**Kick-off: automated chemical synthesis platform**

Our contract synthesis laboratories build their own equipment. Their chemists spend nights moving liquids between the same few operations, so we want a platform that runs a whole batch unattended: react, filter, separate two liquid phases, collect and evaporate. We need ten a year.

**Work.** Batches are up to 75 mL, in organic solvents. At least ten reagents and solvents stay connected, and any of them must reach any vessel. The platform draws in or delivers 10 mL in no more than 8 s and doses 1 mL to within 2 per cent. The liquid path is rated at 10 bar, and a blocked line must not take it higher. Reactions run stirred, under argon, at up to 120 °C. The platform must tell by itself where one liquid phase ends and the next begins. After a power cut, no liquid may move and nothing may go on boiling.

**Place.** It goes into a fume hood 2,000 mm wide, 750 mm deep and 1,100 mm high inside, and runs behind the closed sash. The rear wall has three columns of M10 anchors, 635 and 600 mm apart, at 281 and 619 mm above the worktop, each true to 2 mm. That wall carries 30 kg at most. Argon arrives in 8 mm tube. There are two 230 V circuits of 13 A, and the connected load is 3.7 kW in all. Laboratory instruments may use mains; whatever else handles liquid over the open vessels stays below 60 V.

**Upkeep.** Our own technicians look after these at several sites. One person must be able to exchange any failed liquid-handling unit in 20 minutes.

**Money and making.** The aim is 20,000 euros a platform, instruments and glass included. Catalogue liquid-handling modules would use up too much of that. We build in our instrument workshop, which has two people. There is no budget for moulds or dies, and no time for hand-fitting each set.

---

**Counting the lines first**

The liquid connections settle the size of this platform. Reactor, collecting flask and evaporator feed need one line each, the evaporator's receiver needs a drain, and filter and separator need a line above and one below. That makes eight. With ten reagents I need 18 ports, besides waste.

One large pump on a many-way valve would do it, but every liquid would share one barrel, and each transfer would wait for the last. I prefer a chain: each pump sits on the middle port of its own six-way selector valve, and neighbouring valves are linked. Five valves have 30 side ports; eight go to links and five to waste, which leaves 17, one short. Six leave 36 - 10 - 6 = 20, so I can connect twelve bottles. No port is then spare.

Twelve units in one row at 100 mm pitch would span 1.1 m and end behind the evaporator, out of a technician's reach. I put the pumps on a shelf above the valves. The syringes hang in front of their shelf with their tips 622 mm above the worktop, and the valve heads end at 445, so each joining tube is short and in view.

**Holding the line to ten bar**

A 10 mL glass syringe with a 14.6 mm bore has 167 mm² of piston, and 60 mm of travel fills it. Ten bar on that area is 167 N. A relief valve would add wetted seals and dead volume, so I began with the motor as the limit.

The motor is a NEMA 17 stepper whose shaft is a Tr8 screw of 2 mm lead. At 115 N the screw needs 115 N x 3.5 mm x tan(5.2° + 8.8°) = 0.10 N m. The motor can give 0.45 N m at 1.5 A. At 0.51 A it would slip at about 175 N. Less 10 N of piston friction, that is 9.9 bar, which leaves a relief valve no room to open. I set it to 0.41 A, or 0.123 N m, at which it slips at about 140 N, or 7.8 bar, and the glass is good for 14. At its full 0.45 N m the motor would make 515 N, or 30 bar, so one wrong current setting could burst the barrel. So a solvent-proof relief valve hangs from each syringe, ordered to open at 9 bar and to pass the pump's 1.7 mL/s by 9.5. The valves' drains are linked in a row that ends in the waste bottle. Over that metre of 1.5 mm bore, isopropanol adds 8 x 2.4 mPa s x 1 m x 1.7 mL/s / (π x (0.75 mm)⁴) = 0.3 bar, so the line stays at 9.8. A blocked dose stalls the motor before the valve opens, and is reported instead of running to waste. The valve's dead volume goes into the dosing test.

An 8 mm lead would be faster, but its lead angle of 20° is well over the friction angle of 8.8°, so pressure in the line could push the plunger back after a power cut. At 2 mm the screw locks itself, and one full step is 1.7 µL. At 300 rpm the plunger makes 10 mm/s, so a fill takes 6 s.

The syringe stands 63 mm in front of the screw. I take 200 N as the structural load, which puts 12.6 N m into the guide, an MGN12 rail fixed only at its lower end. At full travel the block's middle is 107 mm above the body, and a solid 12 x 8 section turns through 12.6 N m x 107 mm / (210 GPa x 512 mm⁴) = 0.7°. With grooves, holes and the resin's give I expect 0.9°, still to be measured. A bridge at the top would stiffen it, but would have to come off before the carriage could. Instead the plunger rocks on an 11 mm pad under a shoulder screw and a wave washer, and follows its barrel.

The motor also serves as the pump's foot. Two M3 x 45 screws come up through the shelf into its flange in place of two of its own tie screws, so a stock motor will do.

**Turning the valves**

I buy the six-way heads, since a solvent-proof rotary seal is no job for two people. I allow 0.4 N m to turn one, to be tested. A second NEMA 17 would leave almost nothing over that, so a short NEMA 23 of 0.6 N m drives the stem directly. At 180° a second the farthest port is one second away. Six magnets in the coupling, one reversed, give a Hall sensor each port and home. The pumps have a home sensor and then count steps.

**One cable to each unit**

Separate power and data leads would mean 24 cables over the glassware. Power over Ethernet brings 48 V and commands in one, below the 60 V limit. Each unit may draw 25.5 W, and a valve's peak takes about 17 W of it. Pumps and valves use the same control board and the same plug-on driver board, so technicians carry one spare of each. The cables run in clips behind the shelves and drop at the left. Motors draw no current at rest, which keeps the resin around them cool.

**What hangs and what stands**

Six pumps of 1.3 kg and six valves of 0.85 kg make 13 kg. Shelves, rods, posts and blocks add about 6 kg, and the parts clamped to the rods about 2 kg. The evaporator with its bath and glass weighs nearly 19 kg, so all instruments stand on the worktop.

Posts screw into the anchors and carry milled blocks, whose M6 holes are 11 mm wide. That gives 2.5 mm of float each way for anchors that are true to 2. The pump shelf is a 3 mm aluminium channel, 1,290 mm long. The valve shelf is an angle of 755 mm, which ends short of the evaporator.

**The stations**

Three bought stirrer hotplates stand under reactor, filter and collecting flask. The filter is the tightest vessel: 32 mm inside and 108 mm above its frit gives 87 mL. The 250 mL reactor sits in a turned aluminium block with a temperature probe, because an oil bath would be a spill waiting for an unattended night.

Under the separator, two steel tubes on a soft PTFE link measure conductivity as the phases pass. A camera would need lighting and software for every mixture. The bought evaporator raises its flask out of the bath when power fails. Before the raised flask is vented, a magnet on an arm lifts the feed tube clear of a small residue of product; how much it clears is to be tested. Argon passes an oil bubbler, and a hose connector adapts the hood's 8 mm tube.

**Making ten sets**

Sixty pump bodies a year can't repay a mould, and there is no budget for one. Machining them from aluminium would mean several set-ups for each. I print bodies, carriages, housings and couplings in resin. Pockets for bought nuts save tapping the prints. Print direction follows function: a pump body is printed upside down, which leaves the motor's face free of support marks. Metal is kept for shelves, rods, posts, blocks, the heating block, the electrodes and the vacuum pump's folded stand. Glass and instruments are bought.

**Putting it together and taking it apart**

The post screws stay slack until rods and shelves have lined up the blocks. Pumps and valves are finished on the bench. In a pump the rail goes in before the motor, since its top screw is reached through the lead screw's bore. In a valve the motor screws are tightened only once the clamped stem has centred the housing.

A pump comes off with two screws from below, one network plug and up to three tube nuts. A valve has two screws from above, one network plug and seven tube nuts. With its plunger unscrewed, a pump's carriage runs up to 150 mm; then the relief valve and the top plate come off and the syringe lifts out.

**Check against the brief**

- Ten reagents, any to any vessel: met, twelve bottles.
- 75 mL batch: met, 87 mL in the filter.
- 10 mL drawn in or delivered in 8 s: met by calculation, 6 s.
- 1 mL within 2 per cent: to be tested by weighing. A step is 1.7 µL, but backlash, the leaning rail and the relief valve's dead volume also count.
- 10 bar: met by calculation for liquids as thin as isopropanol, 9.8 bar through an open relief valve even if a current is set wrong. Above 3.6 mPa s the drain would add more than 0.5 bar, so thicker liquids must be pumped more slowly. At 0.41 A the motor slips at a calculated 7.8 bar. Slip and opening are to be tested, as each pump's current is trimmed against a gauge.
- 120 °C, stirred: to be tested. The bar turns about 40 mm above the plate.
- Argon: provided for, flow to be tested.
- Phase detection: to be tested with real solvents.
- Power cut: missed in part. The screws lock and the evaporator's flask rises, but the reactor stays hot in its block and can boil on under its air condenser until that cools. A lift that works without power must raise flask and condenser out of the block, as the evaporator does with its flask; its stroke has to be worked out and tested. The valves rely on seal friction, to be tested.
- Hood: met, about 1,740 wide with hoses, 678 deep and 950 high.
- Anchors true to 2 mm: met, 2.5 mm of float.
- Wall load of 30 kg: met by estimate, about 21 kg.
- 3.7 kW: not shown yet. Instruments take 3,535 W, and twelve peaks at once would add about 150 W. That leaves 15 W for the network switch's own losses and the reactor's lift, which have to be worked out. If they need more, the control must keep the units from peaking together. One 13 A circuit gives 2,990 W, so the load is split over both.
- Below 60 V: met, 48 V nominal and at most 57 V by the PoE standard.
- Exchange in 20 minutes: to be timed; the valve is the slow one.
- 20,000 euros: not costed. Printed resin, stock motors used as feet and shared boards serve it.
- Ten a year from two people: the hours for one set have yet to be added up.

Some weak spots stay open. A pump that loses steps doesn't know how many until it homes, so the control must compare its count with the home sensor each time the syringe empties, and stop the batch if steps are missing. The motor's pressure limit is only as good as its current setting, so it can't stand alone. The platform has no stop button of its own, so one isolator outside the hood must cut both mains and network power; I still have to ask whether each site can provide it.

**Not yet safe to leave overnight**

The reactor's lift isn't in the model that follows. It holds up the release and, like the relief valves, adds to a cost still to be worked out.

design.py (build123d, millimetres) builds the pieces and their assembly, and ends with product, the parts list, where each made piece names the folder of its shop programs. Its other words: bodies: what moves as one, the first standing still; joins: how the copies of a body hold; joints: a tree, each at 0 in the pose drawn; couples: gears, screws, belts and cables; cables: drawn only; order: each copy with the way it comes from, and how far; show: about six seconds of the product at work; stands: false if it is held, hung or bolted down; mounted: what a wall, door or bench holds; yearly: how many are made in a year; spec: the ratings, loads, sizes and flows of such a product; drives: what moves each axis; tools: tool points with their payload. Part 1 of 4:

FILE: design.py
"""The six syringe pumps over six selector valves, and the stations that they serve."""

from math import asin, atan2, cos, radians, sin, sqrt, tan

from build123d import *

# The hood's rear wall is y = 0, its worktop z = 0.

UP = (Align.CENTER, Align.CENTER, Align.MIN)
DOWN = (Align.CENTER, Align.CENTER, Align.MAX)
CUT = Mode.SUBTRACT

# ---- Fasteners: ISO 4762 heads (across, high, key), ISO 4032 nuts (flats, high), DIN 562 square nut M4
HEAD = {2: (3.8, 2, 1.5), 3: (5.5, 3, 2.5), 4: (7, 4, 3), 5: (8.5, 5, 4), 6: (10, 6, 5)}
NUT = {3: (5.5, 2.4), 4: (7, 3.2), 5: (8, 4.7), 10: (16, 5)}
CLEAR = {3: 3.4, 4: 4.5, 5: 5.5, 6: 6.6}
SQUARE_NUT, SQUARE_NUT_T = 7, 2.2
LOCK_NUT_H = {3: 4, 4: 5}  # ISO 10511
CLINCH_SHANK, CLINCH_BODY = 6.4, 8.7  # self-clinching nut M5
LOCK_WASHER_T = 1
PRINT_PLAY = 0.3  # across a printed pocket
NUT_GRIP = 0.1  # nuts are pressed into pockets so much narrower than their flats
BORE_PLAY = 0.15  # across a printed bore that takes a shaft
LEAD_IN = 0.5
PORT_D, PORT_PITCH, PORT_DEPTH = 6.35, 0.907, 9  # 1/4-28 UNF, flat bottom
TUBE_D, TUBE_HOLE, PASSAGE = 3.2, 3.4, 1.5  # PTFE tube 1/8 inch
FITTING_L = 21
HOSE_D, HOSE_BORE, OLIVE_D, OLIVE_L, OLIVE_BORE, OLIVE_BARB = 11, 7, 8, 20, 4, 5  # PVC hose 7 x 11 stretches over the three barbs of an 8 mm olive
PUSH_IN_D, PUSH_IN_DEPTH, REDUCER_L = 8, 14, 26  # polyurethane tube in a push-in socket

# ---- Shelves on the hood's three columns of anchors
POST_X = (-700, -65, 535)
UPPER_Z, LOWER_Z = 647, 309  # undersides of the shelves
SHELF_FRONT, SHELF_W, SHELF_T = -147, 100, 3
UPPER_SHELF_X, UPPER_SHELF_H = (-715, 575), 35
LOWER_SHELF_X, LOWER_SHELF_H = (-715, 40), 20
ROD_D, UPPER_ROD_X, LOWER_ROD_X = 12, (-840, 690), (-840, 360)
BLOCK_W, BLOCK_D, BLOCK_H = 28, 50, 40
GROOVE_W, GROOVE_DEPTH, GROOVE_BACK = 12.2, 12.3, 18  # the rod lies against the groove's rear wall, clear of the shelf
BLOCK_SCREWS, BLOCK_TAP, BLOCK_DRILL = (28, 42), 11, 15  # from the block's front
POST_DROP = 28
POST_FLOAT, POST_WASHER = 11, (6.4, 18, 1.6)  # the M6's hole lets a block shift 2.5 each way, for the hood's anchors, under a DIN 9021 washer
POST_D, POST_FLANGE, POST_FLANGE_T = 22, 30, 6
TOMMY_D, TOMMY_Z = 6, 60  # a bar through this hole tightens the post
STUD_D, STUD_L, STUD_RELIEF = 10, 18, (7.6, 3)  # M10 for the hood's anchors
POST_TAP, POST_DRILL = 15, 20
POST_L = -SHELF_FRONT - BLOCK_D
ROD_Y, ROD_DROP = SHELF_FRONT + GROOVE_BACK - ROD_D / 2, GROOVE_DEPTH - ROD_D / 2
EARTH_AT, LUG_T, LUG_L = (-670, 80), 0.8, 20  # the earth stud on each shelf
UNIT_Y = -100  # the motors' axes
CLIP_X, CLIP_ROOM, CABLE_RISE = -116, 18, (15, 21)  # a cable clip beside each unit, behind each shelf

# ---- Pump: the origin is the middle of the motor's face
PUMP_X = (-538, -444, -346, -240, -121, -8)
N17, N17_L, N17_HOLES, N17_PILOT, N17_BELL, N17_FLANGE = 42.3, 47, 31, 22, 8, 9  # NEMA 17
SCREW_D, SCREW_L, LEAD = 8, 253, 2  # Tr8x2, 300 with the motor
STROKE, FILL = 80, 60  # a fill is 10 mL; with the plunger unscrewed the carriage runs on to 150, and the syringe lifts out
SYRINGE_Y = -63
BODY_W, BODY_H, BODY_FRONT, BODY_BACK, BODY_R = 60, 36, -88, 31, 6
BODY_STEP_Y, BODY_STEP_Z, BODY_SLOPE_Y = -50, 7, 22
BODY_BORE, MOTOR_SEAT = 24, 31
LEG_W, LEG_L, LEG_FRONT, LEG_BACK, LEG_ROOT_R = 20, N17_L - 1, -42.5, -27.5, 3  # the pump stands on its motor; the leg only backs the rail's tail, and ends clear of the shelf
EAR_W, EAR_D, EAR_H = 68, 8, 11
RAIL_W, RAIL_T, RAIL_L, RAIL_PITCH, RAIL_END = 12, 8, 285, 25, 10  # MGN12
RAIL_Y, RAIL_FOOT, RAIL_SEAT = -36, -40, 3.5
PLATE_NUT, PLATE_NUT_T = 10, 2.5  # at 200 N the rail's top screw pulls with 510 N: 5.6 MPa on the resin
SLIDER_W, SLIDER_L, SLIDER_H, SLIDER_GAP, SLIDER_HOLES = 27, 45.4, 13, 3, 20  # MGN12H
CARRIAGE_L, CARRIAGE_W, CARRIAGE_Y = 100, 58, -28
CARRIAGE_Z, CARRIAGE_TOP = 41, 88
NOSE_Y, NOSE_Z, TAIL_Y, TAIL_Z = -37, 52, -12, 65  # the carriage's two steps
LEDGE, REST_W, REST_GAP = 2, 5, 0.2  # between the carriage's ledges and the body's rests, the block lies in line with its screws
SLIDER_Z, SLIDER_WALL = CARRIAGE_TOP - LEDGE - SLIDER_L / 2, 7
NUT_FLANGE, NUT_FLANGE_T, NUT_BODY, NUT_BODY_L, NUT_CIRCLE = 22, 3.5, 10.2, 10, 16  # Tr8 flange nut
NUT_SEAT = 62.5
# The rail leans 0.9 degrees under 200 N, so the plunger rocks on a small pad, held by a shoulder screw and a wave washer, and follows its barrel
SHOULDER_D, SHOULDER_L, SHOULDER_PLAY, WAVE_GAP = 5, 12, 1, 0.7
PAD_D, PAD_RELIEF, PAD_H = 11, 26, 0.6
PLUNGER_SEAT = NOSE_Z + SHOULDER_L - WAVE_GAP
SLEEVE_D, SLEEVE_L, SLEEVE_FLANGE, SLEEVE_FLANGE_T = 36, 20, 42, 6
BARREL_D, BARREL_BORE, BARREL_FOOT, BARREL_FLANGE, BARREL_FLANGE_T = 19, 14.6, -62, 30, 4
SYRINGE_CAP_D, SYRINGE_CAP_Z, SYRINGE_TIP = 25, (-70, -55), -75
RELIEF_W, RELIEF_Y, RELIEF_DROP, RELIEF_DRAIN = 28, (-8, 26), 24, (17, 21)  # the relief valve under the syringe
PLUNGER_D, WAVE_WASHER_T = 8, 0.5
CUSHION_BORE, CUSHION_CORD, CUSHION_GAP = 26, 2, 1.6  # the O-ring under the glass flange
PLATE_D, PLATE_T, PLATE_SLOT, PLATE_SEAT, PLATE_HOLES = 50, 7, 12, 4, (46, 36)
TOP_NUT_Z = BODY_STEP_Z + LOCK_NUT_H[3]
MAGNET_D, MAGNET_L, MAGNET_POCKET = 2, 3, 2.2
HALL_W, PUMP_HALL_L, VALVE_HALL_L, HALL_CHIP = 9, 28, 32, 5  # the chip's distance from the board's end
HALL_X, HALL_Y, HALL_HOLES = 24.5, -22, (11, 18)
HALL_PILOT, HALL_PILOT_DEPTH = 1.7, 8  # for 2 mm thread-forming screws
HALL_PINS = 3  # the header's distance from the other end
PUMP_BOARD_Y = 34
PUMP_Z = UPPER_Z + SHELF_T + N17_L

# ---- Valve: the origin is the middle of the motor's face
VALVE_X = (-535, -444, -341, -239, -131, -19)
N23, N23_L, N23_HOLES, N23_PILOT, N23_FLANGE = 56.4, 39, 47.14, 38.1, 5  # NEMA 23
SHAFT_D, SHAFT_L, SHAFT_FLAT, SHAFT_FLAT_Z = 6.35, 21, 2.7, 6
BASE_W, TOWER_W, TOWER_H, TOWER_NOTCH, TOWER_BORE = 62, 56, 62, 17.5, 38.4
DECK_T, WINDOW_W, WINDOW_Z, VALVE_NUT_Z = 10, 27, 13, 5
BUTTRESS_X, BUTTRESS_W, BUTTRESS_H = 14, 6, 5
BUTTRESS_DROP = 7  # the valve's rear ribs meet the board below the converter's pins
VALVE_BOARD_Y = 36
HALL_SLOT_X, HALL_SLOT_H, HALL_SLOT_W, HALL_LIP, HALL_SLOT_PLAY = 20.4, 42, 8, 1.5, 0.4
COUPLING_D, COUPLING_Z, COUPLING_TOP = 37, 2.5, 40
SHAFT_SCREW_Z, SHAFT_SCREW_ANGLES, SHAFT_NUT_R, SHAFT_BORE_R = 13, (30, 150, 270), 9.6, 13
STEM_D, STEM_FLAT, STEM_Z, STEM_TOP = 6, 1.5, 24, 68  # a steel D shaft 6 x 4.5
STEM_SCREW_Z, STEM_NUT_R = 35, 8.4
HEAD_D, HEAD_SPIGOT, HEAD_NUT_R, HEAD_TOP = 30, 26, 18.4, 94
HEAD_FLAT, HEAD_FLAT_TOP = 12, TOWER_H - 2  # two flats on the spigot
MARK_DEPTH, TICK_W, TICK_Z, POINTER, HOME_RING = 0.6, 1, (19, 23), 4, (4.4, 6)
PORTS, PORT_RISE, PORT_Z, PORT_FLOOR = 6, 30, 74, 9
INDEX_Z = VALVE_HALL_L - HALL_CHIP
HEAD_SCREW_Z = TOWER_H - DECK_T / 2
VALVE_Z = LOWER_Z + SHELF_T + N23_L

# ---- Boards: the origin is the middle of the lower edge, parts face +z
BOARD_W, BOARD_H, BOARD_T, BOARD_Z = 74, 85, 1.6, 3
BOARD_HOLE, BOARD_HOLE_X, BOARD_HOLE_Y = 3.2, 28.5, 4
SPARE_HOLES = [(x, BOARD_H - BOARD_HOLE_Y) for x in (-20.5, 12.5)]  # along the control board's top edge
BOSS_D, BOSS_H, BOARD_NUT_WALL = 7, 3, 5
STACK_GAP, SOCKET_H = 11, 8.5
HEADER_X, HEADER_Y, HEADER_PINS, HEADER_PITCH = 34.5, 29, 16, 2.54
JACK_X, JACK_W, JACK_L, JACK_H, JACK_MOUTH = 26, 16.2, 21.6, 13.5, 86
JACK_HOLES = ((11.43, 10.9, 3.2), (15.5, 13.95, 1.7))  # pegs and shield legs: apart, behind the mouth, across
NOTCH_X, NOTCH_Y = 16, 62  # the driver board clears the jack
SENSOR_X, SENSOR_MOUTH = -17, 0.5
SENSOR_PINS, SENSOR_PITCH, SENSOR_WAYS = 4, 2, (1, 4, 3)  # JST PH: the ways of 3.3 V (red), ground (black) and signal (green); way 2 stays empty
MOTOR_SOCKET_X, MOTOR_MOUTH = 0, 84
MOTOR_PINS, MOTOR_PITCH, MOTOR_ROW, MOTOR_PIN_HOLE = 4, 3.96, 13.4, 1.7  # JST VH
DRIVER_Z = BOARD_T + STACK_GAP

# ---- Stations
HOTPLATE_X, STATION_Y, PLATE_Z, CASE_H = (-525, -277, -16), -485, 85, 62
UPRIGHT_AT, UPRIGHT_D, UPRIGHT_L, UPRIGHT_THREAD, UPRIGHT_SUNK = (62, 107), 10, 460, 22, 15
FLASK_R, GLASS_T = 42.5, 2  # 250 mL
HEATER_H, HEATER_R, HEATER_FOOT_R, HEATER_FOOT_T = 75, 61, 58, 8
HEATER_WAIST_R, HEATER_COVE, HEATER_BLEND_ANGLE = 36, 15, radians(57)  # cove and bowl touch at this angle
HEATER_WAIST_Z = HEATER_FOOT_T + HEATER_COVE
HEATER_BLEND = (HEATER_WAIST_R + HEATER_COVE * (1 - cos(HEATER_BLEND_ANGLE)), HEATER_WAIST_Z + HEATER_COVE * sin(HEATER_BLEND_ANGLE))
HEATER_BOWL = (HEATER_R - HEATER_BLEND[0]) / (1 - cos(HEATER_BLEND_ANGLE))
HEATER_RIM_Z = HEATER_BLEND[1] + HEATER_BOWL * sin(HEATER_BLEND_ANGLE)
HEATER_CUP_R, HEATER_CUP_Z = FLASK_R + 0.5, 81  # blown flasks differ by 1 across
HEATER_WELL, HEATER_WELL_ANGLE = 25, 140  # the cup is blind and keeps a spill off the plate: it runs out into a drill's point
HEATER_WELL_Z = HEATER_CUP_Z - sqrt(HEATER_CUP_R**2 - HEATER_WELL**2 / 4)
HEATER_WELL_TIP = HEATER_WELL_Z - HEATER_WELL / 2 / tan(radians(HEATER_WELL_ANGLE / 2))
REACTOR_Z = PLATE_Z + HEATER_WELL_Z + sqrt(FLASK_R**2 - HEATER_WELL**2 / 4)
PROBE_D, PROBE_L, PROBE_GRIP, PROBE_HOLE, PROBE_DEPTH = 3, 230, 36, 3.2, 28  # a Pt1000 stands in the block, behind the flask
PROBE_R, PROBE_ANGLE = 49, 80
PROBE_AT = (PROBE_R * cos(radians(PROBE_ANGLE)), PROBE_R * sin(radians(PROBE_ANGLE)))
FINS_D, FINS_Z, FINS_L, FIN_CAP_T = 72, 319, 256, 13
FILTER_D, FILTER_Z, NECK_D = 36, 118, 30
COLLECTOR_R, COLLECTOR_Z = 32, 136
SEPARATOR, CONTROLLER, BUBBLER = (-133, -394), (-63, -394), (-748, -230)
SEPARATOR_OUTLET = 262
ELECTRODE_L, ELECTRODE_WALL, UNION_L, UNION_GRIP = 30, 0.8, 34, 12
LINK_L = 46  # the sensor hangs on soft tube, which gives way before the glass outlet does
CLAMP_ROD_D, BOSS_SEAT = 10, 3
WASTE = (-682, -285)
# Reagent bottles: x, y, turn of the cap
BOTTLES_100 = ((-507, -139, 0), (-314, -245, 0), (-123, -238, 0))
BOTTLES_250 = ((-501, -250, 0), (-427, -187, 0), (-316, -142, 0), (-43, -179, 0), (34, -231, 0), (127, -172, 0), (208, -104, 0), (207, -221, 0))
BOTTLES_1000 = ((-222, -250, 90),)
BOTTLE = {100: (56, 100), 250: (70, 138), 1000: (101, 225), 5000: (182, 326)}  # ISO 4796-1, across and high
HOLDER_H, HOLDER_T, HOLDER_RIM, HOLDER_PLAY, HOLDER_LEGS, HOLDER_LEG_D = 32, 6, 10, 2, 6, 8
GL45, GL18, GL14, CAP_PORTS, CAP_PORT_H = 45, 18, 14, 21, 34
STAND_X, STAND_Y, STAND_W, STAND_D, STAND_H = 603, -160, 262, 200, 246
STAND_T, STAND_R, STAND_LIP = 1.5, 1.5, 26
STAND_HOLE, STAND_SCREW_Y, STAND_SCREW_Z, STAND_EARTH = 5, (-70, 70), STAND_H - 17, (70, 30)
STAND_SHELL_W, STAND_SHELL_D, STAND_SHELL_H = STAND_W - 2 * STAND_T, STAND_D - 2 * STAND_T, STAND_H - STAND_T - STAND_R
STAND_NOTCH = STAND_R + 2 * STAND_T  # the top's lips end so far from its corners
TRIM_L, TRIM_H, TRIM_WALL = 180, 9, 2  # rubber under the side walls
VACUUM_Y, VACUUM_FEET = 15, [(x, y) for x in (-80, 80) for y in (-88, 60)]

# ---- Evaporator: s runs along the flask's axis from the drive's left face, t up the condenser
GLASS_Y, DRIVE_AT, FLASK_TILT, CONDENSER_TILT, CROSSING = -450, (344, 435), 21, 9, -138
LIFT = 140
TOWER_AT, BATH_AT = (355, -280), (600, -455)
# Its fill of 3 L stands at z = 196, and at 202 with the flask lowered, whose bulb is then 36 deep in the water.
POT_R, POT_FLOOR, POT_BOWL, POT_RIM, POT_T = 110, 86, 100, 215, 2
CONE_S, BEAD_R, BEAD_L, NECK_R, DUCT_R, CLIP_LIP = 126, 20, 5, 17.5, 12, 5  # the flask's 29/32 joint
FEED_BAR_D, FEED_BAR_L, SHRINK_T, SHRINK_L = 8, 25, 0.3, 19  # a stir bar in a PTFE shrink sleeve on the feed tube
FEED_BAR_S, FEED_BAR_DROP, FEED_BAR_TILT = 182, 4, 12  # just inside the flask's neck, which passes over it
BALL_D, BALL_T, BALL_NECK, CUP_WALL = 34.9, -116, 22, 3.5  # spherical joint S35
COIL_R, COIL_D, COIL_BORE, COIL_PITCH, COIL_TURNS, COIL_START = 31, 8, 5.5, 14, 16, 45
SEAM = 1  # wide and deep, between the shells of a bought case


def aim(at, z, x=None):
    """A place whose z, and x if given, point the given ways."""
    return Location(Plane(origin=at, z_dir=z, x_dir=x) if x else Plane(origin=at, z_dir=z))


def radial(angle, r, z, rise=0):
    """A place at radius r whose z points outward and whose x points down."""
    return Rot(0, 0, angle) * Pos(0, 0, z) * Rot(0, 90 - rise, 0) * Pos(0, 0, r)


def slab(x, y, z):
    """A block between two values on each axis."""
    return Solid.make_box(x[1] - x[0], y[1] - y[0], z[1] - z[0], Plane((x[0], y[0], z[0])))


def both(size):
    return (-size / 2, size / 2)


def rod(d, z0, z1):
    return Solid.make_cylinder(d / 2, z1 - z0, Plane.XY.offset(z0))


def hexagon(flats, z0, z1):
    with BuildPart() as prism:
        with BuildSketch(Plane.XY.offset(z0)):
            RegularPolygon(flats / 2, 6, major_radius=False)
        extrude(amount=z1 - z0)
    return prism.part


def turned(*points):
    """A solid of revolution about z from (r, z) corners; a third number rounds that corner."""
    with BuildPart() as solid:
        with BuildSketch(Plane.XZ) as section:
            Polygon(*[p[:2] for p in points], align=None)
            for r, z, radius in (p for p in points if len(p) == 3):
                fillet(section.vertices().sort_by_distance((r, z, 0))[0], radius)
        revolve(axis=Axis.Z)
    return solid.part


def lead_in(d, z, way=1):
    """The chamfer at the mouth of a bore that opens along way."""
    return turned((0, z), (d / 2 + LEAD_IN, z), (d / 2, z - way * LEAD_IN), (0, z - way * LEAD_IN))


# ======== Standard parts


def make_cap_screw(d, length):
    across, high, key = HEAD[d]
    with BuildPart() as screw:
        add(turned((0, -length), (0.38 * d, -length), (d / 2, 0.12 * d - length), (d / 2, 0), (across / 2, 0), (across / 2, high), (0, high)))
        add(hexagon(key, 0.45 * high, high), mode=CUT)
    return screw.part


def make_set_screw(d, length):
    with BuildPart() as screw:
        add(turned((0, -length), (0.38 * d, -length), (d / 2, 0.12 * d - length), (d / 2, 0), (0, 0)))
        add(hexagon(d / 2, -0.6 * d, 0), mode=CUT)
    return screw.part


def make_nut(d):
    with BuildPart() as nut:
        add(hexagon(NUT[d][0], 0, NUT[d][1]))
        add(rod(d, 0, NUT[d][1]), mode=CUT)
    return nut.part


def make_lock_nut(d):
    flats, high = NUT[d]
    with BuildPart() as nut:
        add([hexagon(flats, 0, high), rod(flats - 0.4, high, LOCK_NUT_H[d])])
        add(rod(d, 0, LOCK_NUT_H[d]), mode=CUT)
    return nut.part


def make_square_nut(d=4, across=SQUARE_NUT, thick=SQUARE_NUT_T):
    with BuildPart() as nut:
        Box(across, across, thick, align=UP)
        add(rod(d, 0, thick), mode=CUT)
    return nut.part


def make_clinch_nut():
    with BuildPart() as nut:
        add([rod(CLINCH_SHANK, -0.9, 0), rod(CLINCH_BODY, 0, 2)])
        add(rod(5, -0.9, 2), mode=CUT)
    return nut.part


def make_shoulder_screw():
    """z = 0 is the shoulder's end."""
    with BuildPart() as screw:
        add([rod(4, -8, 0), rod(SHOULDER_D, 0, SHOULDER_L), rod(9, SHOULDER_L, SHOULDER_L + 4)])
        add(hexagon(2.5, SHOULDER_L + 1.5, SHOULDER_L + 4), mode=CUT)
    return screw.part


def make_cable_clip():
    """It sticks to the plane y = 0; the cables lie on z = 0."""
    with BuildPart() as clip:
        with BuildSketch(Plane.YZ):
            Polygon((0, -12), (2, -12), (2, -2), (CLIP_ROOM + 4, -2), (CLIP_ROOM + 4, 14), (CLIP_ROOM + 2, 14), (CLIP_ROOM + 2, 0), (0, 0), align=None)
        extrude(amount=10, both=True)
    return clip.part


def make_ring(bore, outside, length):
    with BuildPart() as ring:
        Cylinder(outside / 2, length, align=UP)
        Cylinder(bore / 2, length, align=UP, mode=CUT)
    return ring.part


def make_magnet(d=MAGNET_D, length=MAGNET_L):
    with BuildPart() as magnet:
        Cylinder(d / 2, length, align=UP)
    return magnet.part


def make_o_ring(bore, cord):
    with BuildPart() as ring:
        Torus((bore + cord) / 2, cord / 2)
    return ring.part


def make_earth_lug():
    """Crimped ring terminal for M4; its barrel points along +x."""
    with BuildPart() as lug:
        add([rod(8, 0, LUG_T), slab((0, LUG_L - 8), both(4), (0, LUG_T)), aim((0, 0, 2.3), (1, 0, 0)) * rod(4.4, LUG_L - 10, LUG_L)])
        add(rod(4.3, 0, LUG_T), mode=CUT)
    return lug.part


def make_tube_nut():
    """Flangeless 1/4-28 UNF nut with its ferrule; z = 0 is the port's floor."""
    with BuildPart() as nut:
        add(rod(PORT_D, 0, PORT_DEPTH + 0.5))
        add(hexagon(8, PORT_DEPTH + 0.5, FITTING_L))
        add(rod(TUBE_HOLE, 0, FITTING_L), mode=CUT)
    return nut.part


def olive():
    """A hose tail without its bore; z = 0 is the root, up to which the hose is pushed."""
    barbs = [corner for z in range(OLIVE_BARB, OLIVE_L, OLIVE_BARB) for corner in ((HOSE_BORE / 2, z), (OLIVE_D / 2, z + 1))]
    return turned((0, 0), (HOSE_BORE / 2, 0), *barbs, (HOSE_BORE / 2 - LEAD_IN, OLIVE_L), (0, OLIVE_L))


def make_hose_tie():
    """Drawn tight round the hose, between two barbs; z = 0 is the olive's root."""
    with BuildPart() as tie:
        add([rod(HOSE_D + 2, 1.5 * OLIVE_BARB, 2 * OLIVE_BARB + 1), slab((HOSE_D / 2, HOSE_D / 2 + 4), both(5), (1.5 * OLIVE_BARB - 1, 2 * OLIVE_BARB + 2))])
        add(rod(HOSE_D, 0, OLIVE_L), mode=CUT)
    return tie.part


def make_hose_reducer():
    """z = 0 is the olive's root; the push-in socket opens below."""
    with BuildPart() as reducer:
        add([rod(HOSE_D, -REDUCER_L, 0), olive()])
        add([rod(PUSH_IN_D, -REDUCER_L, PUSH_IN_DEPTH - REDUCER_L), rod(OLIVE_BORE, -REDUCER_L, OLIVE_L)], mode=CUT)
    return reducer.part


# ======== Shelves

# Two of the pump motor's four tie screws give way to longer ones, which come up through the shelf and take 4 mm of the flange's thread; the other two keep the motor shut
PUMP_FEET = [(x, x) for x in both(N17_HOLES)]
# Two of the valve motor's four flange screws come from above, run down its notched corners and hold it on the shelf
VALVE_FEET = [(x, x) for x in both(N23_HOLES)]


def shelf_holes(posts, units, feet, foot_hole):
    """x, y and diameter of each hole; y counts from the shelf's front. The valves are screwed into clinch nuts."""
    return [(*EARTH_AT, CLEAR[4])] + [(x, y, CLEAR[4]) for x in posts for y in BLOCK_SCREWS] + [(x + dx, UNIT_Y - SHELF_FRONT + dy, foot_hole) for x in units for dx, dy in feet]


UPPER_HOLES = shelf_holes(POST_X, PUMP_X, PUMP_FEET, CLEAR[3])
LOWER_HOLES = shelf_holes(POST_X[:2], VALVE_X, VALVE_FEET, CLINCH_SHANK)


def make_shelf(ends, height, front_wall, holes):
    with BuildPart() as shelf:
        with BuildSketch(Plane.YZ.offset(ends[0])):
            Rectangle(SHELF_W, height, align=Align.MIN)
            with Locations((front_wall, SHELF_T)):
                Rectangle(SHELF_W - SHELF_T - front_wall, height, align=Align.MIN, mode=CUT)
        extrude(amount=ends[1] - ends[0])
        for x, y, d in holes:
            with Locations((x, y, SHELF_T)):
                Hole(d / 2, SHELF_T)
    return shelf.part


def make_pump_shelf():
    return make_shelf(UPPER_SHELF_X, UPPER_SHELF_H, SHELF_T, UPPER_HOLES)


def make_valve_shelf():
    return make_shelf(LOWER_SHELF_X, LOWER_SHELF_H, 0, LOWER_HOLES)


def make_rod(d, length):
    with BuildPart() as bar:
        Cylinder(d / 2, length, align=UP)
    return bar.part


def make_upper_rod():
    return make_rod(ROD_D, UPPER_ROD_X[1] - UPPER_ROD_X[0])


def make_lower_rod():
    return make_rod(ROD_D, LOWER_ROD_X[1] - LOWER_ROD_X[0])


MAGNET_ARM_L = 470


def make_magnet_arm():
    return make_rod(ROD_D, MAGNET_ARM_L)


def make_wall_post():
    """z = 0 is the wall."""
    relief_d, relief_l = STUD_RELIEF
    with BuildPart() as post:
        add(turned((0, -STUD_L), (STUD_D / 2 - 1, -STUD_L), (STUD_D / 2, 1 - STUD_L), (STUD_D / 2, -relief_l), (relief_d / 2, -relief_l), (relief_d / 2, 0),
                   (POST_FLANGE / 2, 0), (POST_FLANGE / 2, POST_FLANGE_T - LEAD_IN), (POST_FLANGE / 2 - LEAD_IN, POST_FLANGE_T), (POST_D / 2, POST_FLANGE_T, 2),
                   (POST_D / 2, POST_L - LEAD_IN), (POST_D / 2 - LEAD_IN, POST_L), (0, POST_L)))
        add(rod(6, POST_L - POST_TAP, POST_L), mode=CUT)
        add([rod(5, POST_L - POST_DRILL, POST_L), lead_in(6, POST_L)], mode=CUT)
        with Locations(aim((POST_D / 2, 0, TOMMY_Z), (1, 0, 0))):
            Hole(TOMMY_D / 2)
    return post.part


def make_rod_block():
    """The origin is the middle of the front edge that the shelf lies on."""
    front = Plane.XZ
    with BuildPart() as block:
        add(slab(both(BLOCK_W), (0, BLOCK_D), (-BLOCK_H, 0)))
        add(slab(both(BLOCK_W), (GROOVE_BACK - GROOVE_W, GROOVE_BACK), (-GROOVE_DEPTH, 0)), mode=CUT)
        with Locations(*[(0, y) for y in BLOCK_SCREWS]):
            Hole(4 / 2, BLOCK_TAP)
            Hole(3.3 / 2, BLOCK_DRILL)
        with Locations(front * Pos(0, -POST_DROP)):
            Hole(POST_FLOAT / 2)
        with Locations(front * Pos(0, -ROD_DROP)):
            Hole(5 / 2, GROOVE_BACK - ROD_D / 2)
    return block.part


# ======== What pump and valve share

BOARD_SCREW_Z = BOARD_Z + BOARD_HOLE_Y


def nut_pocket(flats, seat, mouth):
    """Room for a hexagon nut that is pressed in along z, from the mouth to its seat."""
    way = 1 if mouth > seat else -1
    with BuildPart() as room:
        add(hexagon(flats - NUT_GRIP, min(seat, mouth), max(seat, mouth)))
        add(lead_in(flats - NUT_GRIP, mouth, way))
    return room.part


def nut_slot(across, thick, r, end, mouth):
    """Room for a nut that is pressed in along x, from the mouth to the end; its outer face lies at z = r."""
    half, throat = (across - NUT_GRIP) / 2, mouth - (LEAD_IN if mouth > end else -LEAD_IN)
    with BuildPart() as room:
        with BuildSketch(Plane.XY.offset(r)):
            Polygon((end, -half), (throat, -half), (mouth, -half - LEAD_IN), (mouth, half + LEAD_IN), (throat, half), (end, half), align=None)
        extrude(amount=thick + 0.2, dir=(0, 0, -1))
    return room.part


def flare(width, depth):
    """The chamfer at the mouth of a rectangular pocket that begins at z = 0 and runs along +z."""
    with BuildPart() as room:
        with BuildSketch():
            Rectangle(width + 2 * LEAD_IN, depth + 2 * LEAD_IN)
        extrude(amount=LEAD_IN, taper=45)
    return room.part


def buttresses(y, top):
    """Two ribs back the control board where the driver board is pushed on."""
    return [slab((x - BUTTRESS_W / 2, x + BUTTRESS_W / 2), y, (top - BUTTRESS_H, top)) for x in both(2 * BUTTRESS_X)]


def board_ears(face):
    """What is added to a body, and cut from it, to carry the control board on the plane y = face."""
    bar = slab(both(EAR_W), (face - BOSS_H - EAR_D, face - BOSS_H), (0, EAR_H))
    adds, cuts = [bar], []
    for side in (-1, 1):
        at = aim((side * BOARD_HOLE_X, face, BOARD_SCREW_Z), (0, 1, 0), (side, 0, 0))
        adds.append(at * rod(BOSS_D, -BOSS_H, 0))
        cuts += [at * rod(CLEAR[3], -9.5, 0), at * nut_slot(*NUT[3], -BOARD_NUT_WALL, -3.3, EAR_W / 2 - BOARD_HOLE_X)]
    return adds, cuts


def make_control_board():
    with BuildPart() as board:
        add(slab(both(BOARD_W), (0, BOARD_H), (0, BOARD_T)))
        with Locations(*[(side * BOARD_HOLE_X, BOARD_HOLE_Y, BOARD_T) for side in (-1, 1)], *[(*at, BOARD_T) for at in SPARE_HOLES]):
            Hole(BOARD_HOLE / 2)
        for apart, behind, d in JACK_HOLES:
            with Locations(*[(JACK_X + x, JACK_MOUTH - behind, BOARD_T) for x in both(apart)]):
                Hole(d / 2)
    return board.part


def make_driver_board():
    with BuildPart() as board:
        with BuildSketch() as outline:
            Polygon((-BOARD_W / 2, 0), (BOARD_W / 2, 0), (BOARD_W / 2, NOTCH_Y), (NOTCH_X, NOTCH_Y), (NOTCH_X, BOARD_H), (-BOARD_W / 2, BOARD_H), align=None)
            fillet(outline.vertices().sort_by_distance((NOTCH_X, NOTCH_Y, 0))[0], 1)
            with Locations((MOTOR_SOCKET_X, MOTOR_MOUTH - MOTOR_ROW)), GridLocations(MOTOR_PITCH, 0, MOTOR_PINS, 1):
                Circle(MOTOR_PIN_HOLE / 2, mode=CUT)
        extrude(amount=BOARD_T)
    return board.part


def make_pump_hall_board():
    with BuildPart() as board:
        add(slab(both(HALL_W), (0, PUMP_HALL_L), (0, BOARD_T)))
        with Locations(*[(0, y, BOARD_T) for y in HALL_HOLES]):
            Hole(2.2 / 2)
    return board.part


def make_valve_hall_board():
    with BuildPart() as board:
        add(slab(both(HALL_W), (0, VALVE_HALL_L), (0, BOARD_T)))
    return board.part


HEADER_L = HEADER_PINS * HEADER_PITCH


def make_stack_socket():
    with BuildPart() as socket:
        Box(HEADER_PITCH, HEADER_L, SOCKET_H, align=UP)
        add(slab(both(0.7), both(HEADER_L - 1.8), (2, SOCKET_H)), mode=CUT)
    return socket.part


def make_stack_header():
    """The row of pins is drawn as one blade"""
    with BuildPart() as header:
        Box(HEADER_PITCH, HEADER_L, STACK_GAP - SOCKET_H, align=DOWN)
        add(slab(both(0.7), both(HEADER_L - 1.8), (-SOCKET_H, 0)))
    return header.part


def make_socket(width, length, height, mouth):
    """A socket on z = 0 that opens toward +y at y = 0; mouth is width, depth, floor and roof, with a keyway in the roof."""
    wide, deep, floor, roof = mouth
    with BuildPart() as socket:
        add(slab(both(width), (-length, 0), (0, height)))
        add(slab(both(wide), (-deep, 0), (floor, roof)), mode=CUT)
        add(slab(both(wide / 3), (-deep, 0), (roof, (roof + height) / 2)), mode=CUT)
    return socket.part


def make_plug(height, mouth, grip, boot=0):
    wide, deep, floor, roof = mouth
    with BuildPart() as plug:
        add(slab(both(wide), (-deep, grip), (floor, roof)))
        add(slab(both(wide / 3), (-deep, grip / 2), (roof, (roof + height) / 2)))
        if boot:
            with Locations(aim((0, grip, (floor + roof) / 2), (0, 1, 0))):
                Cone((roof - floor) / 2, 3, boot, align=UP)
    return plug.part


JACK_ROOM, SENSOR_ROOM, MOTOR_ROOM = (11.7, 14, 2, 10), (8.6, 5, 0.6, 3.8), (14, 10, 1, 7)  # RJ45, JST PH, JST VH
SENSOR_SOCKET, MOTOR_SOCKET = (10, 7.6, 4.8), (15.8, 15.4, 8.5)
JACK_GRIP, JACK_BOOT, PLUG_GRIP, HALL_PLUG = 12, 12, 4, (7.6, 18, 2.6)


def make_hall_plug():
    """Open right-angle pin header and the plain housing on it, drawn as one"""
    with BuildPart() as plug:
        add(slab(both(HALL_PLUG[0]), (-1.3, HALL_PLUG[1] - 1.3), (0, HALL_PLUG[2])))
    return plug.part


# ======== Pump

RAIL_SCREW_Z = [RAIL_FOOT + RAIL_END + k * RAIL_PITCH for k in range(3)]
MOTOR_SCREWS = GridLocations(N17_HOLES, N17_HOLES, 2, 2).locations
PLATE_SCREWS = [Pos(0, SYRINGE_Y) * at for at in GridLocations(*PLATE_HOLES, 2, 2).locations]
NUT_SCREWS = PolarLocations(NUT_CIRCLE / 2, 4, 45, rotate=False).locations
SLIDER_SCREWS = [aim((x, RAIL_Y + SLIDER_H, SLIDER_Z + z), (0, 1, 0), (1, 0, 0)) for x in both(SLIDER_HOLES) for z in both(SLIDER_HOLES)]


def make_pump_body():
    ears, ear_holes = board_ears(PUMP_BOARD_Y)
    syringe = Pos(0, SYRINGE_Y)
    with BuildPart() as body:
        with BuildSketch(Plane.YZ):
            Polygon((BODY_FRONT, BODY_STEP_Z), (BODY_STEP_Y, BODY_STEP_Z), (BODY_STEP_Y, 0), (BODY_BACK, 0), (BODY_BACK, EAR_H), (BODY_SLOPE_Y, BODY_H), (BODY_FRONT, BODY_H), align=None)
        extrude(amount=BODY_W / 2, both=True)
        fillet(body.edges().filter_by(Axis.Z).group_by(Axis.Y)[0], BODY_R)
        add(slab(both(LEG_W), (LEG_FRONT, LEG_BACK), (-LEG_L, 0)))
        fillet(body.edges().filter_by(Axis.Y).filter_by_position(Axis.Z, -1, 1).filter_by_position(Axis.X, -LEG_W, LEG_W), LEG_ROOT_R)
        add(buttresses((BODY_SLOPE_Y, PUMP_BOARD_Y), BODY_H))
        # the block's rests are the stop under home, and keep the piston off the syringe's floor
        add([slab((x - REST_W / 2, x + REST_W / 2), (RAIL_Y + SLIDER_GAP, RAIL_Y + SLIDER_H), (BODY_H, SLIDER_Z - SLIDER_L / 2 - REST_GAP)) for x in both(SLIDER_HOLES)])
        add(ears)
        add(ear_holes, mode=CUT)
        # NEMA 17 pilot and screws; the nut's flange stops just above the bore
        add([rod(N17_PILOT + PRINT_PLAY, 0, 3), rod(BODY_BORE, 3, BODY_H), lead_in(N17_PILOT + PRINT_PLAY, 0, -1)], mode=CUT)
        with Locations(*[Pos(0, 0, BODY_H) * at for at in MOTOR_SCREWS]):
            CounterBoreHole(CLEAR[3] / 2, 3, BODY_H - MOTOR_SEAT)
        # seat of the sleeve, and the top plate's captive nuts
        add([syringe * rod(SLEEVE_D + PRINT_PLAY, 0, BODY_H), syringe * rod(SLEEVE_FLANGE + PRINT_PLAY, BODY_H - SLEEVE_FLANGE_T, BODY_H)], mode=CUT)
        add(syringe * lead_in(SLEEVE_FLANGE + PRINT_PLAY, BODY_H), mode=CUT)
        with Locations(*PLATE_SCREWS):
            add(rod(CLEAR[3], 0, BODY_H), mode=CUT)
            add([nut_pocket(NUT[3][0], TOP_NUT_Z, BODY_STEP_Z), rod(8, 0, BODY_STEP_Z)], mode=CUT)
        # slot for the MGN12 rail, its captive nuts, and a way in for the uppermost screw
        add(slab(both(RAIL_W + PRINT_PLAY), (RAIL_Y, LEG_BACK), (RAIL_FOOT, BODY_H)), mode=CUT)
        with Locations(*[aim((0, LEG_FRONT, z), (0, 1, 0), (1, 0, 0)) for z in RAIL_SCREW_Z]):
            add(rod(CLEAR[3], 0, RAIL_Y - LEG_FRONT), mode=CUT)
            add([slab(both(PLATE_NUT - NUT_GRIP), both(PLATE_NUT - NUT_GRIP), (0, PLATE_NUT_T)), flare(PLATE_NUT - NUT_GRIP, PLATE_NUT - NUT_GRIP)], mode=CUT)
            add(slab(both(PLATE_NUT + 2), both(PLATE_NUT + 2), (-8, 0)), mode=CUT)
        add(aim((0, LEG_BACK, RAIL_SCREW_Z[-1]), (0, 1, 0)) * rod(6.5, 0, BODY_BACK - LEG_BACK), mode=CUT)
        # Hall board: two pilot holes, and room for its header's pins
        with Locations(*[(HALL_X, HALL_Y + y, BODY_H) for y in HALL_HOLES]):
            Hole(HALL_PILOT / 2, HALL_PILOT_DEPTH)
        add(Pos(HALL_X, HALL_Y + PUMP_HALL_L - HALL_PINS) * slab(both(8), both(3), (BODY_H - 3, BODY_H)), mode=CUT)
    return body.part


def make_carriage():
    with BuildPart() as carriage:
        with BuildSketch(Plane.XY.offset(CARRIAGE_Z)):
            with Locations((0, CARRIAGE_Y)):
                Ellipse(CARRIAGE_W / 2, CARRIAGE_L / 2)
        extrude(amount=CARRIAGE_TOP - CARRIAGE_Z)
        add(slab(both(BODY_W), (BODY_FRONT, NOSE_Y), (CARRIAGE_Z, NOSE_Z)), mode=CUT)
        add(slab(both(BODY_W), (TAIL_Y, BODY_BACK), (TAIL_Z, CARRIAGE_TOP)), mode=CUT)
        # window for the MGN12H block and its rail
        window = (RAIL_Y + SLIDER_GAP - PRINT_PLAY, RAIL_Y + SLIDER_H)
        add([slab(both(SLIDER_W + PRINT_PLAY), window, (CARRIAGE_Z, CARRIAGE_TOP - LEDGE)), slab(both(SLIDER_W - 2 * LEDGE), window, (CARRIAGE_Z, CARRIAGE_TOP))], mode=CUT)
        add(Pos(0, sum(window) / 2, CARRIAGE_Z) * flare(SLIDER_W + PRINT_PLAY, window[1] - window[0]), mode=CUT)
        add(slab(both(RAIL_W + 2), (NOSE_Y, RAIL_Y + SLIDER_H), (CARRIAGE_Z, CARRIAGE_TOP)), mode=CUT)
        with Locations(*SLIDER_SCREWS):
            add(rod(CLEAR[3], 0, SLIDER_WALL), mode=CUT)
            add(rod(6, SLIDER_WALL, CARRIAGE_L / 2), mode=CUT)
        # Tr8 flange nut, from below
        add([rod(NUT_BODY + PRINT_PLAY, CARRIAGE_Z, TAIL_Z), lead_in(NUT_BODY + PRINT_PLAY, CARRIAGE_Z, -1)], mode=CUT)
        with Locations(*[Pos(0, 0, TAIL_Z) * at for at in NUT_SCREWS]):
            CounterBoreHole(CLEAR[3] / 2, 3, TAIL_Z - NUT_SEAT)
        # plunger screw, the plunger's pad, and home magnet
        with Locations((0, SYRINGE_Y, CARRIAGE_TOP)):
            CounterBoreHole((SHOULDER_D + SHOULDER_PLAY) / 2, PAD_D / 2, CARRIAGE_TOP - PLUNGER_SEAT)
        with BuildSketch(Plane.XY.offset(NOSE_Z)), Locations((0, SYRINGE_Y)):
            Circle(PAD_RELIEF / 2)
            Circle(PAD_D / 2, mode=CUT)
        extrude(amount=PAD_H, mode=CUT)
        add(Pos(HALL_X, HALL_Y + HALL_CHIP) * rod(MAGNET_POCKET, CARRIAGE_Z, CARRIAGE_Z + MAGNET_L), mode=CUT)
    return carriage.part


def make_top_plate():
    """The origin lies on the syringe's axis."""
    with BuildPart() as plate:
        with BuildSketch() as outline:
            Rectangle(BODY_W, PLATE_D)
            fillet(outline.vertices().group_by(Axis.Y)[0], BODY_R)
            with Locations((0, PLATE_D / 2)):
                SlotCenterToCenter(PLATE_D, PLATE_SLOT, rotation=90, mode=CUT)
        extrude(amount=PLATE_T)
        with Locations((0, 0, PLATE_T)), GridLocations(*PLATE_HOLES, 2, 2):
            CounterBoreHole(CLEAR[3] / 2, 3, PLATE_T - PLATE_SEAT)
    return plate.part


def make_syringe_sleeve():
    """z = 0 is the top face."""
    bore = CUSHION_BORE
    with BuildPart() as sleeve:
        add(turned((bore / 2, -SLEEVE_L), (SLEEVE_D / 2 - LEAD_IN, -SLEEVE_L), (SLEEVE_D / 2, LEAD_IN - SLEEVE_L), (SLEEVE_D / 2, -SLEEVE_FLANGE_T),
                   (SLEEVE_FLANGE / 2, -SLEEVE_FLANGE_T), (SLEEVE_FLANGE / 2, 0), (bore / 2, 0)))
        add([rod(BARREL_FLANGE + PRINT_PLAY, -BARREL_FLANGE_T - CUSHION_GAP, 0), lead_in(BARREL_FLANGE + PRINT_PLAY, 0)], mode=CUT)
    return sleeve.part


def make_pump_motor_part(z0, z1):
    with BuildPart() as part:
        with BuildSketch(Plane.XY.offset(z0)) as outline:
            Rectangle(N17, N17)
            chamfer(outline.vertices(), 4)
        extrude(amount=z1 - z0)
        add([rod(N17_PILOT, z1, z1 + 2)] if z1 == 0 else [])
        add([rod(22.4, -34.2, -5.8), rod(SCREW_D + 0.06, -42.1, 2)], mode=CUT)
        add([at * rod(3, -N17_FLANGE, 0) for at in MOTOR_SCREWS], mode=CUT)
        add([Pos(*at) * rod(CLEAR[3], -N17_L, -N17_FLANGE) for at in PUMP_FEET], mode=CUT)
    return part.part


def make_lead_screw():
    """Rotor and screw are one; the thread is drawn plain"""
    with BuildPart() as screw:
        add(turned((0, -42), (SCREW_D / 2, -42), (SCREW_D / 2, -34), (11, -34), (11, -6), (SCREW_D / 2, -6), (SCREW_D / 2, SCREW_L - 1), (SCREW_D / 2 - 1, SCREW_L), (0, SCREW_L)))
    return screw.part


def make_lead_nut():
    with BuildPart() as nut:
        add([rod(NUT_FLANGE, -NUT_FLANGE_T, 0), rod(NUT_BODY, 0, NUT_BODY_L)])
        Hole(SCREW_D / 2 + 0.03)
        with Locations(*NUT_SCREWS):
            Hole(3 / 2, NUT_FLANGE_T)
    return nut.part


def make_guide_rail():
    with BuildPart() as rail:
        add(slab(both(RAIL_W), (0, RAIL_T), (0, RAIL_L)))
        add([slab((x - 0.8, x + 0.8), (5, 6.6), (0, RAIL_L)) for x in both(RAIL_W)], mode=CUT)
        with Locations(*[aim((0, RAIL_T, z), (0, 1, 0)) for z in range(RAIL_END, RAIL_L - RAIL_END, RAIL_PITCH)]):
            CounterBoreHole(3.5 / 2, 3, RAIL_T - RAIL_SEAT)
    return rail.part


def make_guide_block():
    with BuildPart() as block:
        add(slab(both(SLIDER_W), (SLIDER_GAP, SLIDER_H), both(SLIDER_L)))
        add(slab(both(RAIL_W + 0.06), (0, RAIL_T + 0.03), both(SLIDER_L)), mode=CUT)
        add([slab((x - 0.77, x + 0.77), (5.03, 6.57), both(SLIDER_L)) for x in both(RAIL_W)])
        with Locations(*[Pos(0, -RAIL_Y, -SLIDER_Z) * at for at in SLIDER_SCREWS]):
            Hole(3 / 2, 4)
    return block.part


def make_syringe_barrel():
    r, flange, under = BARREL_D / 2, BARREL_FLANGE / 2, BODY_H - BARREL_FLANGE_T
    with BuildPart() as barrel:
        add(turned((BARREL_BORE / 2, BARREL_FOOT), (r, BARREL_FOOT), (r, under), (flange, under), (flange, BODY_H), (BARREL_BORE / 2, BODY_H)))
    return barrel.part


def make_syringe_cap():
    low, high = SYRINGE_CAP_Z
    with BuildPart() as cap:
        add(turned((0, SYRINGE_TIP), (5.5, SYRINGE_TIP), (5.5, low), (SYRINGE_CAP_D / 2, low, 2), (SYRINGE_CAP_D / 2, high), (0, high)))
        add([rod(BARREL_D, BARREL_FOOT, high), rod(PASSAGE, SYRINGE_TIP, high), rod(PORT_D, SYRINGE_TIP, SYRINGE_TIP + PORT_DEPTH)], mode=CUT)
    return cap.part


def make_plunger():
    with BuildPart() as plunger:
        add([rod(BARREL_BORE - 0.04, BARREL_FOOT + 2 * REST_GAP, BARREL_FOOT + 10), rod(PLUNGER_D, BARREL_FOOT + 10, NOSE_Z), rod(24, NOSE_Z - 3, NOSE_Z)])
        add(rod(4, NOSE_Z - 11, NOSE_Z), mode=CUT)
    return plunger.part


# The relief valve shares the syringe port's frame: z runs down and y forward. Its two drain ports lie left and right.
RELIEF_OUTLET = Pos(0, 0, RELIEF_DROP)
RELIEF_DRAINS = [aim((side * (RELIEF_W / 2 - PORT_DEPTH), *RELIEF_DRAIN), (side, 0, 0)) for side in (-1, 1)]


def make_relief_valve():
    """z = 0 is the floor of the syringe's port. Seat, spring and body are drawn shut and as one"""
    z = RELIEF_DRAIN[1]
    with BuildPart() as valve:
        add([rod(PORT_D, 0, PORT_DEPTH + 0.5), slab(both(RELIEF_W), RELIEF_Y, (PORT_DEPTH + 0.5, RELIEF_DROP + PORT_DEPTH)), aim((0, RELIEF_Y[1], z), (0, 1, 0)) * rod(12, 0, 10)])
        add([rod(PASSAGE, 0, RELIEF_DROP), aim((0, 0, z), (0, 1, 0)) * rod(PASSAGE, 0, 4), RELIEF_DRAINS[1] * rod(PASSAGE, 2 * PORT_DEPTH - RELIEF_W, 0)], mode=CUT)
        add([at * rod(PORT_D, 0, PORT_DEPTH) for at in (RELIEF_OUTLET, *RELIEF_DRAINS)], mode=CUT)
    return valve.part


def make_port_plug():
    """z = 0 is the port's floor."""
    with BuildPart() as plug:
        add([rod(PORT_D, 0, PORT_DEPTH + 0.5), hexagon(8, PORT_DEPTH + 0.5, 16)])
    return plug.part


# ======== Valve

VALVE_SCREWS = [Pos(x, -x) for x in both(N23_HOLES)]
FLANGE_HOLES = GridLocations(N23_HOLES, N23_HOLES, 2, 2).locations
SIDE_PORTS = [radial(k * 360 / PORTS, PORT_FLOOR, PORT_Z, PORT_RISE) for k in range(PORTS)]
AXIAL_PORT = Pos(0, 0, HEAD_TOP - PORT_DEPTH)


def pointer():
    """An engraved arrowhead on the face z = 0, its tip at the origin and pointing along +x."""
    with BuildPart() as mark:
        with BuildSketch():
            Polygon((0, 0), (-POINTER, POINTER / 2), (-POINTER, -POINTER / 2), align=None)
        extrude(amount=MARK_DEPTH, both=True)
    return mark.part

def make_valve_housing():
    ears, ear_holes = board_ears(VALVE_BOARD_Y)
    deck = TOWER_H - DECK_T
    with BuildPart() as housing:
        Box(BASE_W, BASE_W, EAR_H, align=UP)
        with BuildSketch():
            Rectangle(TOWER_W, TOWER_W)
            with GridLocations(TOWER_W + 2 * TOWER_NOTCH, TOWER_W + 2 * TOWER_NOTCH, 2, 2):
                RectangleRounded(TOWER_W, TOWER_W, 5, mode=CUT)
        extrude(amount=TOWER_H)
        add([*ears, Rot(0, 0, 180) * ears[0]])
        add(buttresses((-VALVE_BOARD_Y, 0), TOWER_H) + buttresses((0, VALVE_BOARD_Y), TOWER_H - BUTTRESS_DROP))
        add(ear_holes, mode=CUT)
        # the bore takes the NEMA 23 pilot, the deck the valve head's spigot
        add([rod(TOWER_BORE, 0, deck), lead_in(TOWER_BORE, 0, -1), rod(HEAD_SPIGOT + PRINT_PLAY, deck, TOWER_H), lead_in(HEAD_SPIGOT + PRINT_PLAY, TOWER_H)], mode=CUT)
        # the grub screw presses the head's far flat onto the deck's, which centres it and squares its ports; the play is all on the screw's side
        for side, flat in ((0, HEAD_FLAT), (180, HEAD_FLAT + PRINT_PLAY)):
            with BuildSketch(Plane.XZ.rotated((0, 0, side))):
                top = HEAD_FLAT_TOP - PRINT_PLAY
                Polygon((flat, deck), (HEAD_D / 2, deck), (HEAD_D / 2, top), (flat + LEAD_IN, top), (flat, top - LEAD_IN), align=None)
            extrude(amount=HEAD_FLAT / 2, both=True)
        add([Rot(0, 0, angle) * slab((0, TOWER_W / 2), both(WINDOW_W), (WINDOW_Z, deck)) for angle in (180, 270)], mode=CUT)
        add(Pos(-TOWER_BORE / 2 - 2, 0, WINDOW_Z) * pointer(), mode=CUT)
        with Locations(*FLANGE_HOLES):
            add(rod(CLEAR[5], 0, EAR_H), mode=CUT)
        with Locations(*VALVE_SCREWS):
            add(nut_pocket(NUT[5][0], VALVE_NUT_Z, EAR_H), mode=CUT)
        # grub screw for the head, in a square nut
        with Locations(radial(180, 0, HEAD_SCREW_Z)):
            add(rod(CLEAR[4], 0, TOWER_W / 2), mode=CUT)
            add(nut_slot(SQUARE_NUT, SQUARE_NUT_T, HEAD_NUT_R, SQUARE_NUT / 2, -DECK_T / 2), mode=CUT)
        # T-slot for the Hall board, open to the right
        add(slab((HALL_SLOT_X, HALL_SLOT_X + BOARD_T + HALL_SLOT_PLAY), both(HALL_W + HALL_SLOT_PLAY), (0, VALVE_HALL_L + HALL_SLOT_PLAY)), mode=CUT)
        add(slab((HALL_SLOT_X + BOARD_T, BASE_W / 2), both(HALL_SLOT_W), (0, INDEX_Z)), mode=CUT)
        add(slab((HALL_SLOT_X + BOARD_T, BASE_W / 2), both(HALL_W - 2 * HALL_LIP), (INDEX_Z, HALL_SLOT_H)), mode=CUT)
        # room for the header's pins behind the board
        add(slab((0, HALL_SLOT_X), both(HALL_SLOT_W), (0, 2 * HALL_PINS)), mode=CUT)
    return housing.part


def make_valve_coupling():
    with BuildPart() as coupling:
        add(rod(COUPLING_D, COUPLING_Z, COUPLING_TOP))
        chamfer(coupling.edges().filter_by(GeomType.CIRCLE), LEAD_IN)
        # D bore for the motor's shaft
        add([rod(SHAFT_D + BORE_PLAY, COUPLING_Z, SHAFT_L), lead_in(SHAFT_D + BORE_PLAY, COUPLING_Z, -1)], mode=CUT)
        add(slab(both(SHAFT_D), (-SHAFT_D, -SHAFT_FLAT - 0.1), (SHAFT_FLAT_Z, SHAFT_L)))
        # D bore for the valve's stem; its play is all on the set screw's side, so that the tightened stem lies on the axis
        with BuildSketch(Plane.XY.offset(STEM_Z - 1)):
            with Locations((-BORE_PLAY / 2, 0)):
                Circle((STEM_D + BORE_PLAY) / 2)
            with Locations((-STEM_FLAT - BORE_PLAY, 0)):
                Rectangle(STEM_D, 2 * STEM_D, align=(Align.MAX, Align.CENTER), mode=CUT)
        extrude(amount=COUPLING_TOP - STEM_Z + 1, mode=CUT)
        chamfer(coupling.faces().sort_by(Axis.Z)[-1].inner_wires()[0].edges(), LEAD_IN)
        with Locations(*[radial(angle, 0, SHAFT_SCREW_Z) for angle in SHAFT_SCREW_ANGLES]):
            add(rod(CLEAR[3], 0, SHAFT_BORE_R), mode=CUT)
            add(rod(6, SHAFT_BORE_R, COUPLING_D / 2), mode=CUT)
            add(nut_slot(*NUT[3], SHAFT_NUT_R, -3.3, SHAFT_SCREW_Z - COUPLING_Z), mode=CUT)
        with Locations(radial(180, 0, STEM_SCREW_Z)):
            add(rod(CLEAR[4], 0, COUPLING_D / 2), mode=CUT)
            add(nut_slot(SQUARE_NUT, SQUARE_NUT_T, STEM_NUT_R, SQUARE_NUT / 2, STEM_SCREW_Z - COUPLING_TOP), mode=CUT)
        # one magnet and one tick for each port
        with Locations(*[radial(k * 360 / PORTS, COUPLING_D / 2, INDEX_Z) for k in range(PORTS)]):
            add([rod(MAGNET_POCKET, -MAGNET_L, 0), slab((INDEX_Z - TICK_Z[1], INDEX_Z - TICK_Z[0]), both(TICK_W), (-MARK_DEPTH, 0))], mode=CUT)
        # The ringed pocket lies under the rotor's passage and takes the reversed home magnet; it faces the sensor when the two pointers meet.
        add(radial(0, COUPLING_D / 2 - MARK_DEPTH, INDEX_Z) * make_ring(*HOME_RING, MARK_DEPTH), mode=CUT)
        add(radial(180, COUPLING_D / 2, WINDOW_Z + 1) * pointer(), mode=CUT)
    return coupling.part


def make_valve_motor_part(z0, z1):
    with BuildPart() as part:
        with BuildSketch(Plane.XY.offset(z0)):
            Rectangle(N23, N23)
            with GridLocations(N23_HOLES + 9, N23_HOLES + 9, 2, 2):
                RectangleRounded(20, 20, 5, mode=CUT)
        extrude(amount=z1 - z0)
        if z1 == 0:
            with BuildSketch():
                RectangleRounded(N23, N23, 4)
            extrude(amount=-N23_FLANGE)
            add(rod(N23_PILOT, 0, 1.6))
        add([rod(38.4, -28.7, -9.3), rod(SHAFT_D + 0.06, -36.1, 2)], mode=CUT)
        add([at * rod(5.2, -N23_FLANGE, 0) for at in FLANGE_HOLES], mode=CUT)
    return part.part


def make_valve_motor_rotor():
    with BuildPart() as rotor:
        add([rod(SHAFT_D, -36, SHAFT_L), rod(38, -28.5, -9.5)])
        add(slab(both(SHAFT_D), (-SHAFT_D, -SHAFT_FLAT), (SHAFT_FLAT_Z, SHAFT_L)), mode=CUT)
    return rotor.part


def make_valve_head():
    with BuildPart() as head:
        add(turned((0, 50), (HEAD_SPIGOT / 2, 50), (HEAD_SPIGOT / 2, TOWER_H), (HEAD_D / 2, TOWER_H), (HEAD_D / 2, 84), (9, HEAD_TOP), (0, HEAD_TOP)))
        add([rod(10.06, 50, 82.03), *[Rot(0, 0, side) * slab((HEAD_FLAT, HEAD_D), both(HEAD_D), (50, HEAD_FLAT_TOP)) for side in (0, 180)]], mode=CUT)
        with PolarLocations(HEAD_D / 2 + 2, PORTS, 180 / PORTS):
            add(rod(8, TOWER_H + 3, HEAD_TOP), mode=CUT)
        with Locations(*SIDE_PORTS, AXIAL_PORT):
            add([rod(PORT_D, 0, PORT_DEPTH), rod(10, PORT_DEPTH, FITTING_L), rod(PASSAGE, -6, 0)], mode=CUT)
    return head.part


def make_valve_gland():
    with BuildPart() as gland:
        add([hexagon(14, 42, 50), rod(10.06, 50, 59.95)])
        Hole(STEM_D / 2 + 0.03)
    return gland.part


def make_valve_stem():
    with BuildPart() as stem:
        add(turned((0, STEM_Z), (STEM_D / 2 - LEAD_IN, STEM_Z), (STEM_D / 2, STEM_Z + LEAD_IN), (STEM_D / 2, STEM_TOP), (0, STEM_TOP)))
        add([slab((-STEM_D, -STEM_FLAT), both(STEM_D), z) for z in ((STEM_Z, COUPLING_TOP + 1), (60, STEM_TOP))], mode=CUT)
    return stem.part


def make_valve_rotor():
    """One passage joins the axial port to the chosen side port."""
    with BuildPart() as rotor:
        add(rod(10, 60, 82))
        add(make_valve_stem(), mode=CUT)
        add(rod(PASSAGE, PORT_Z - 1.5, 82), mode=CUT)
        add(SIDE_PORTS[0] * rod(PASSAGE - 0.1, -PORT_FLOOR, 0), mode=CUT)
    return rotor.part


# ======== Hotplates, and the rods and clamps on them
# Of the bought instruments, the outside and the moving parts are drawn

PANEL_SLOPE = Plane(origin=(0, -62, CASE_H), x_dir=(1, 0, 0), z_dir=(0, -22, 108))
KNOBS = [PANEL_SLOPE.location * Pos(x, -86, 1) for x in both(112)]
PROBE_SOCKET = aim((30, 119.5, 42), (0, 1, 0), (0, 0, 1))  # DIN socket for the temperature probe
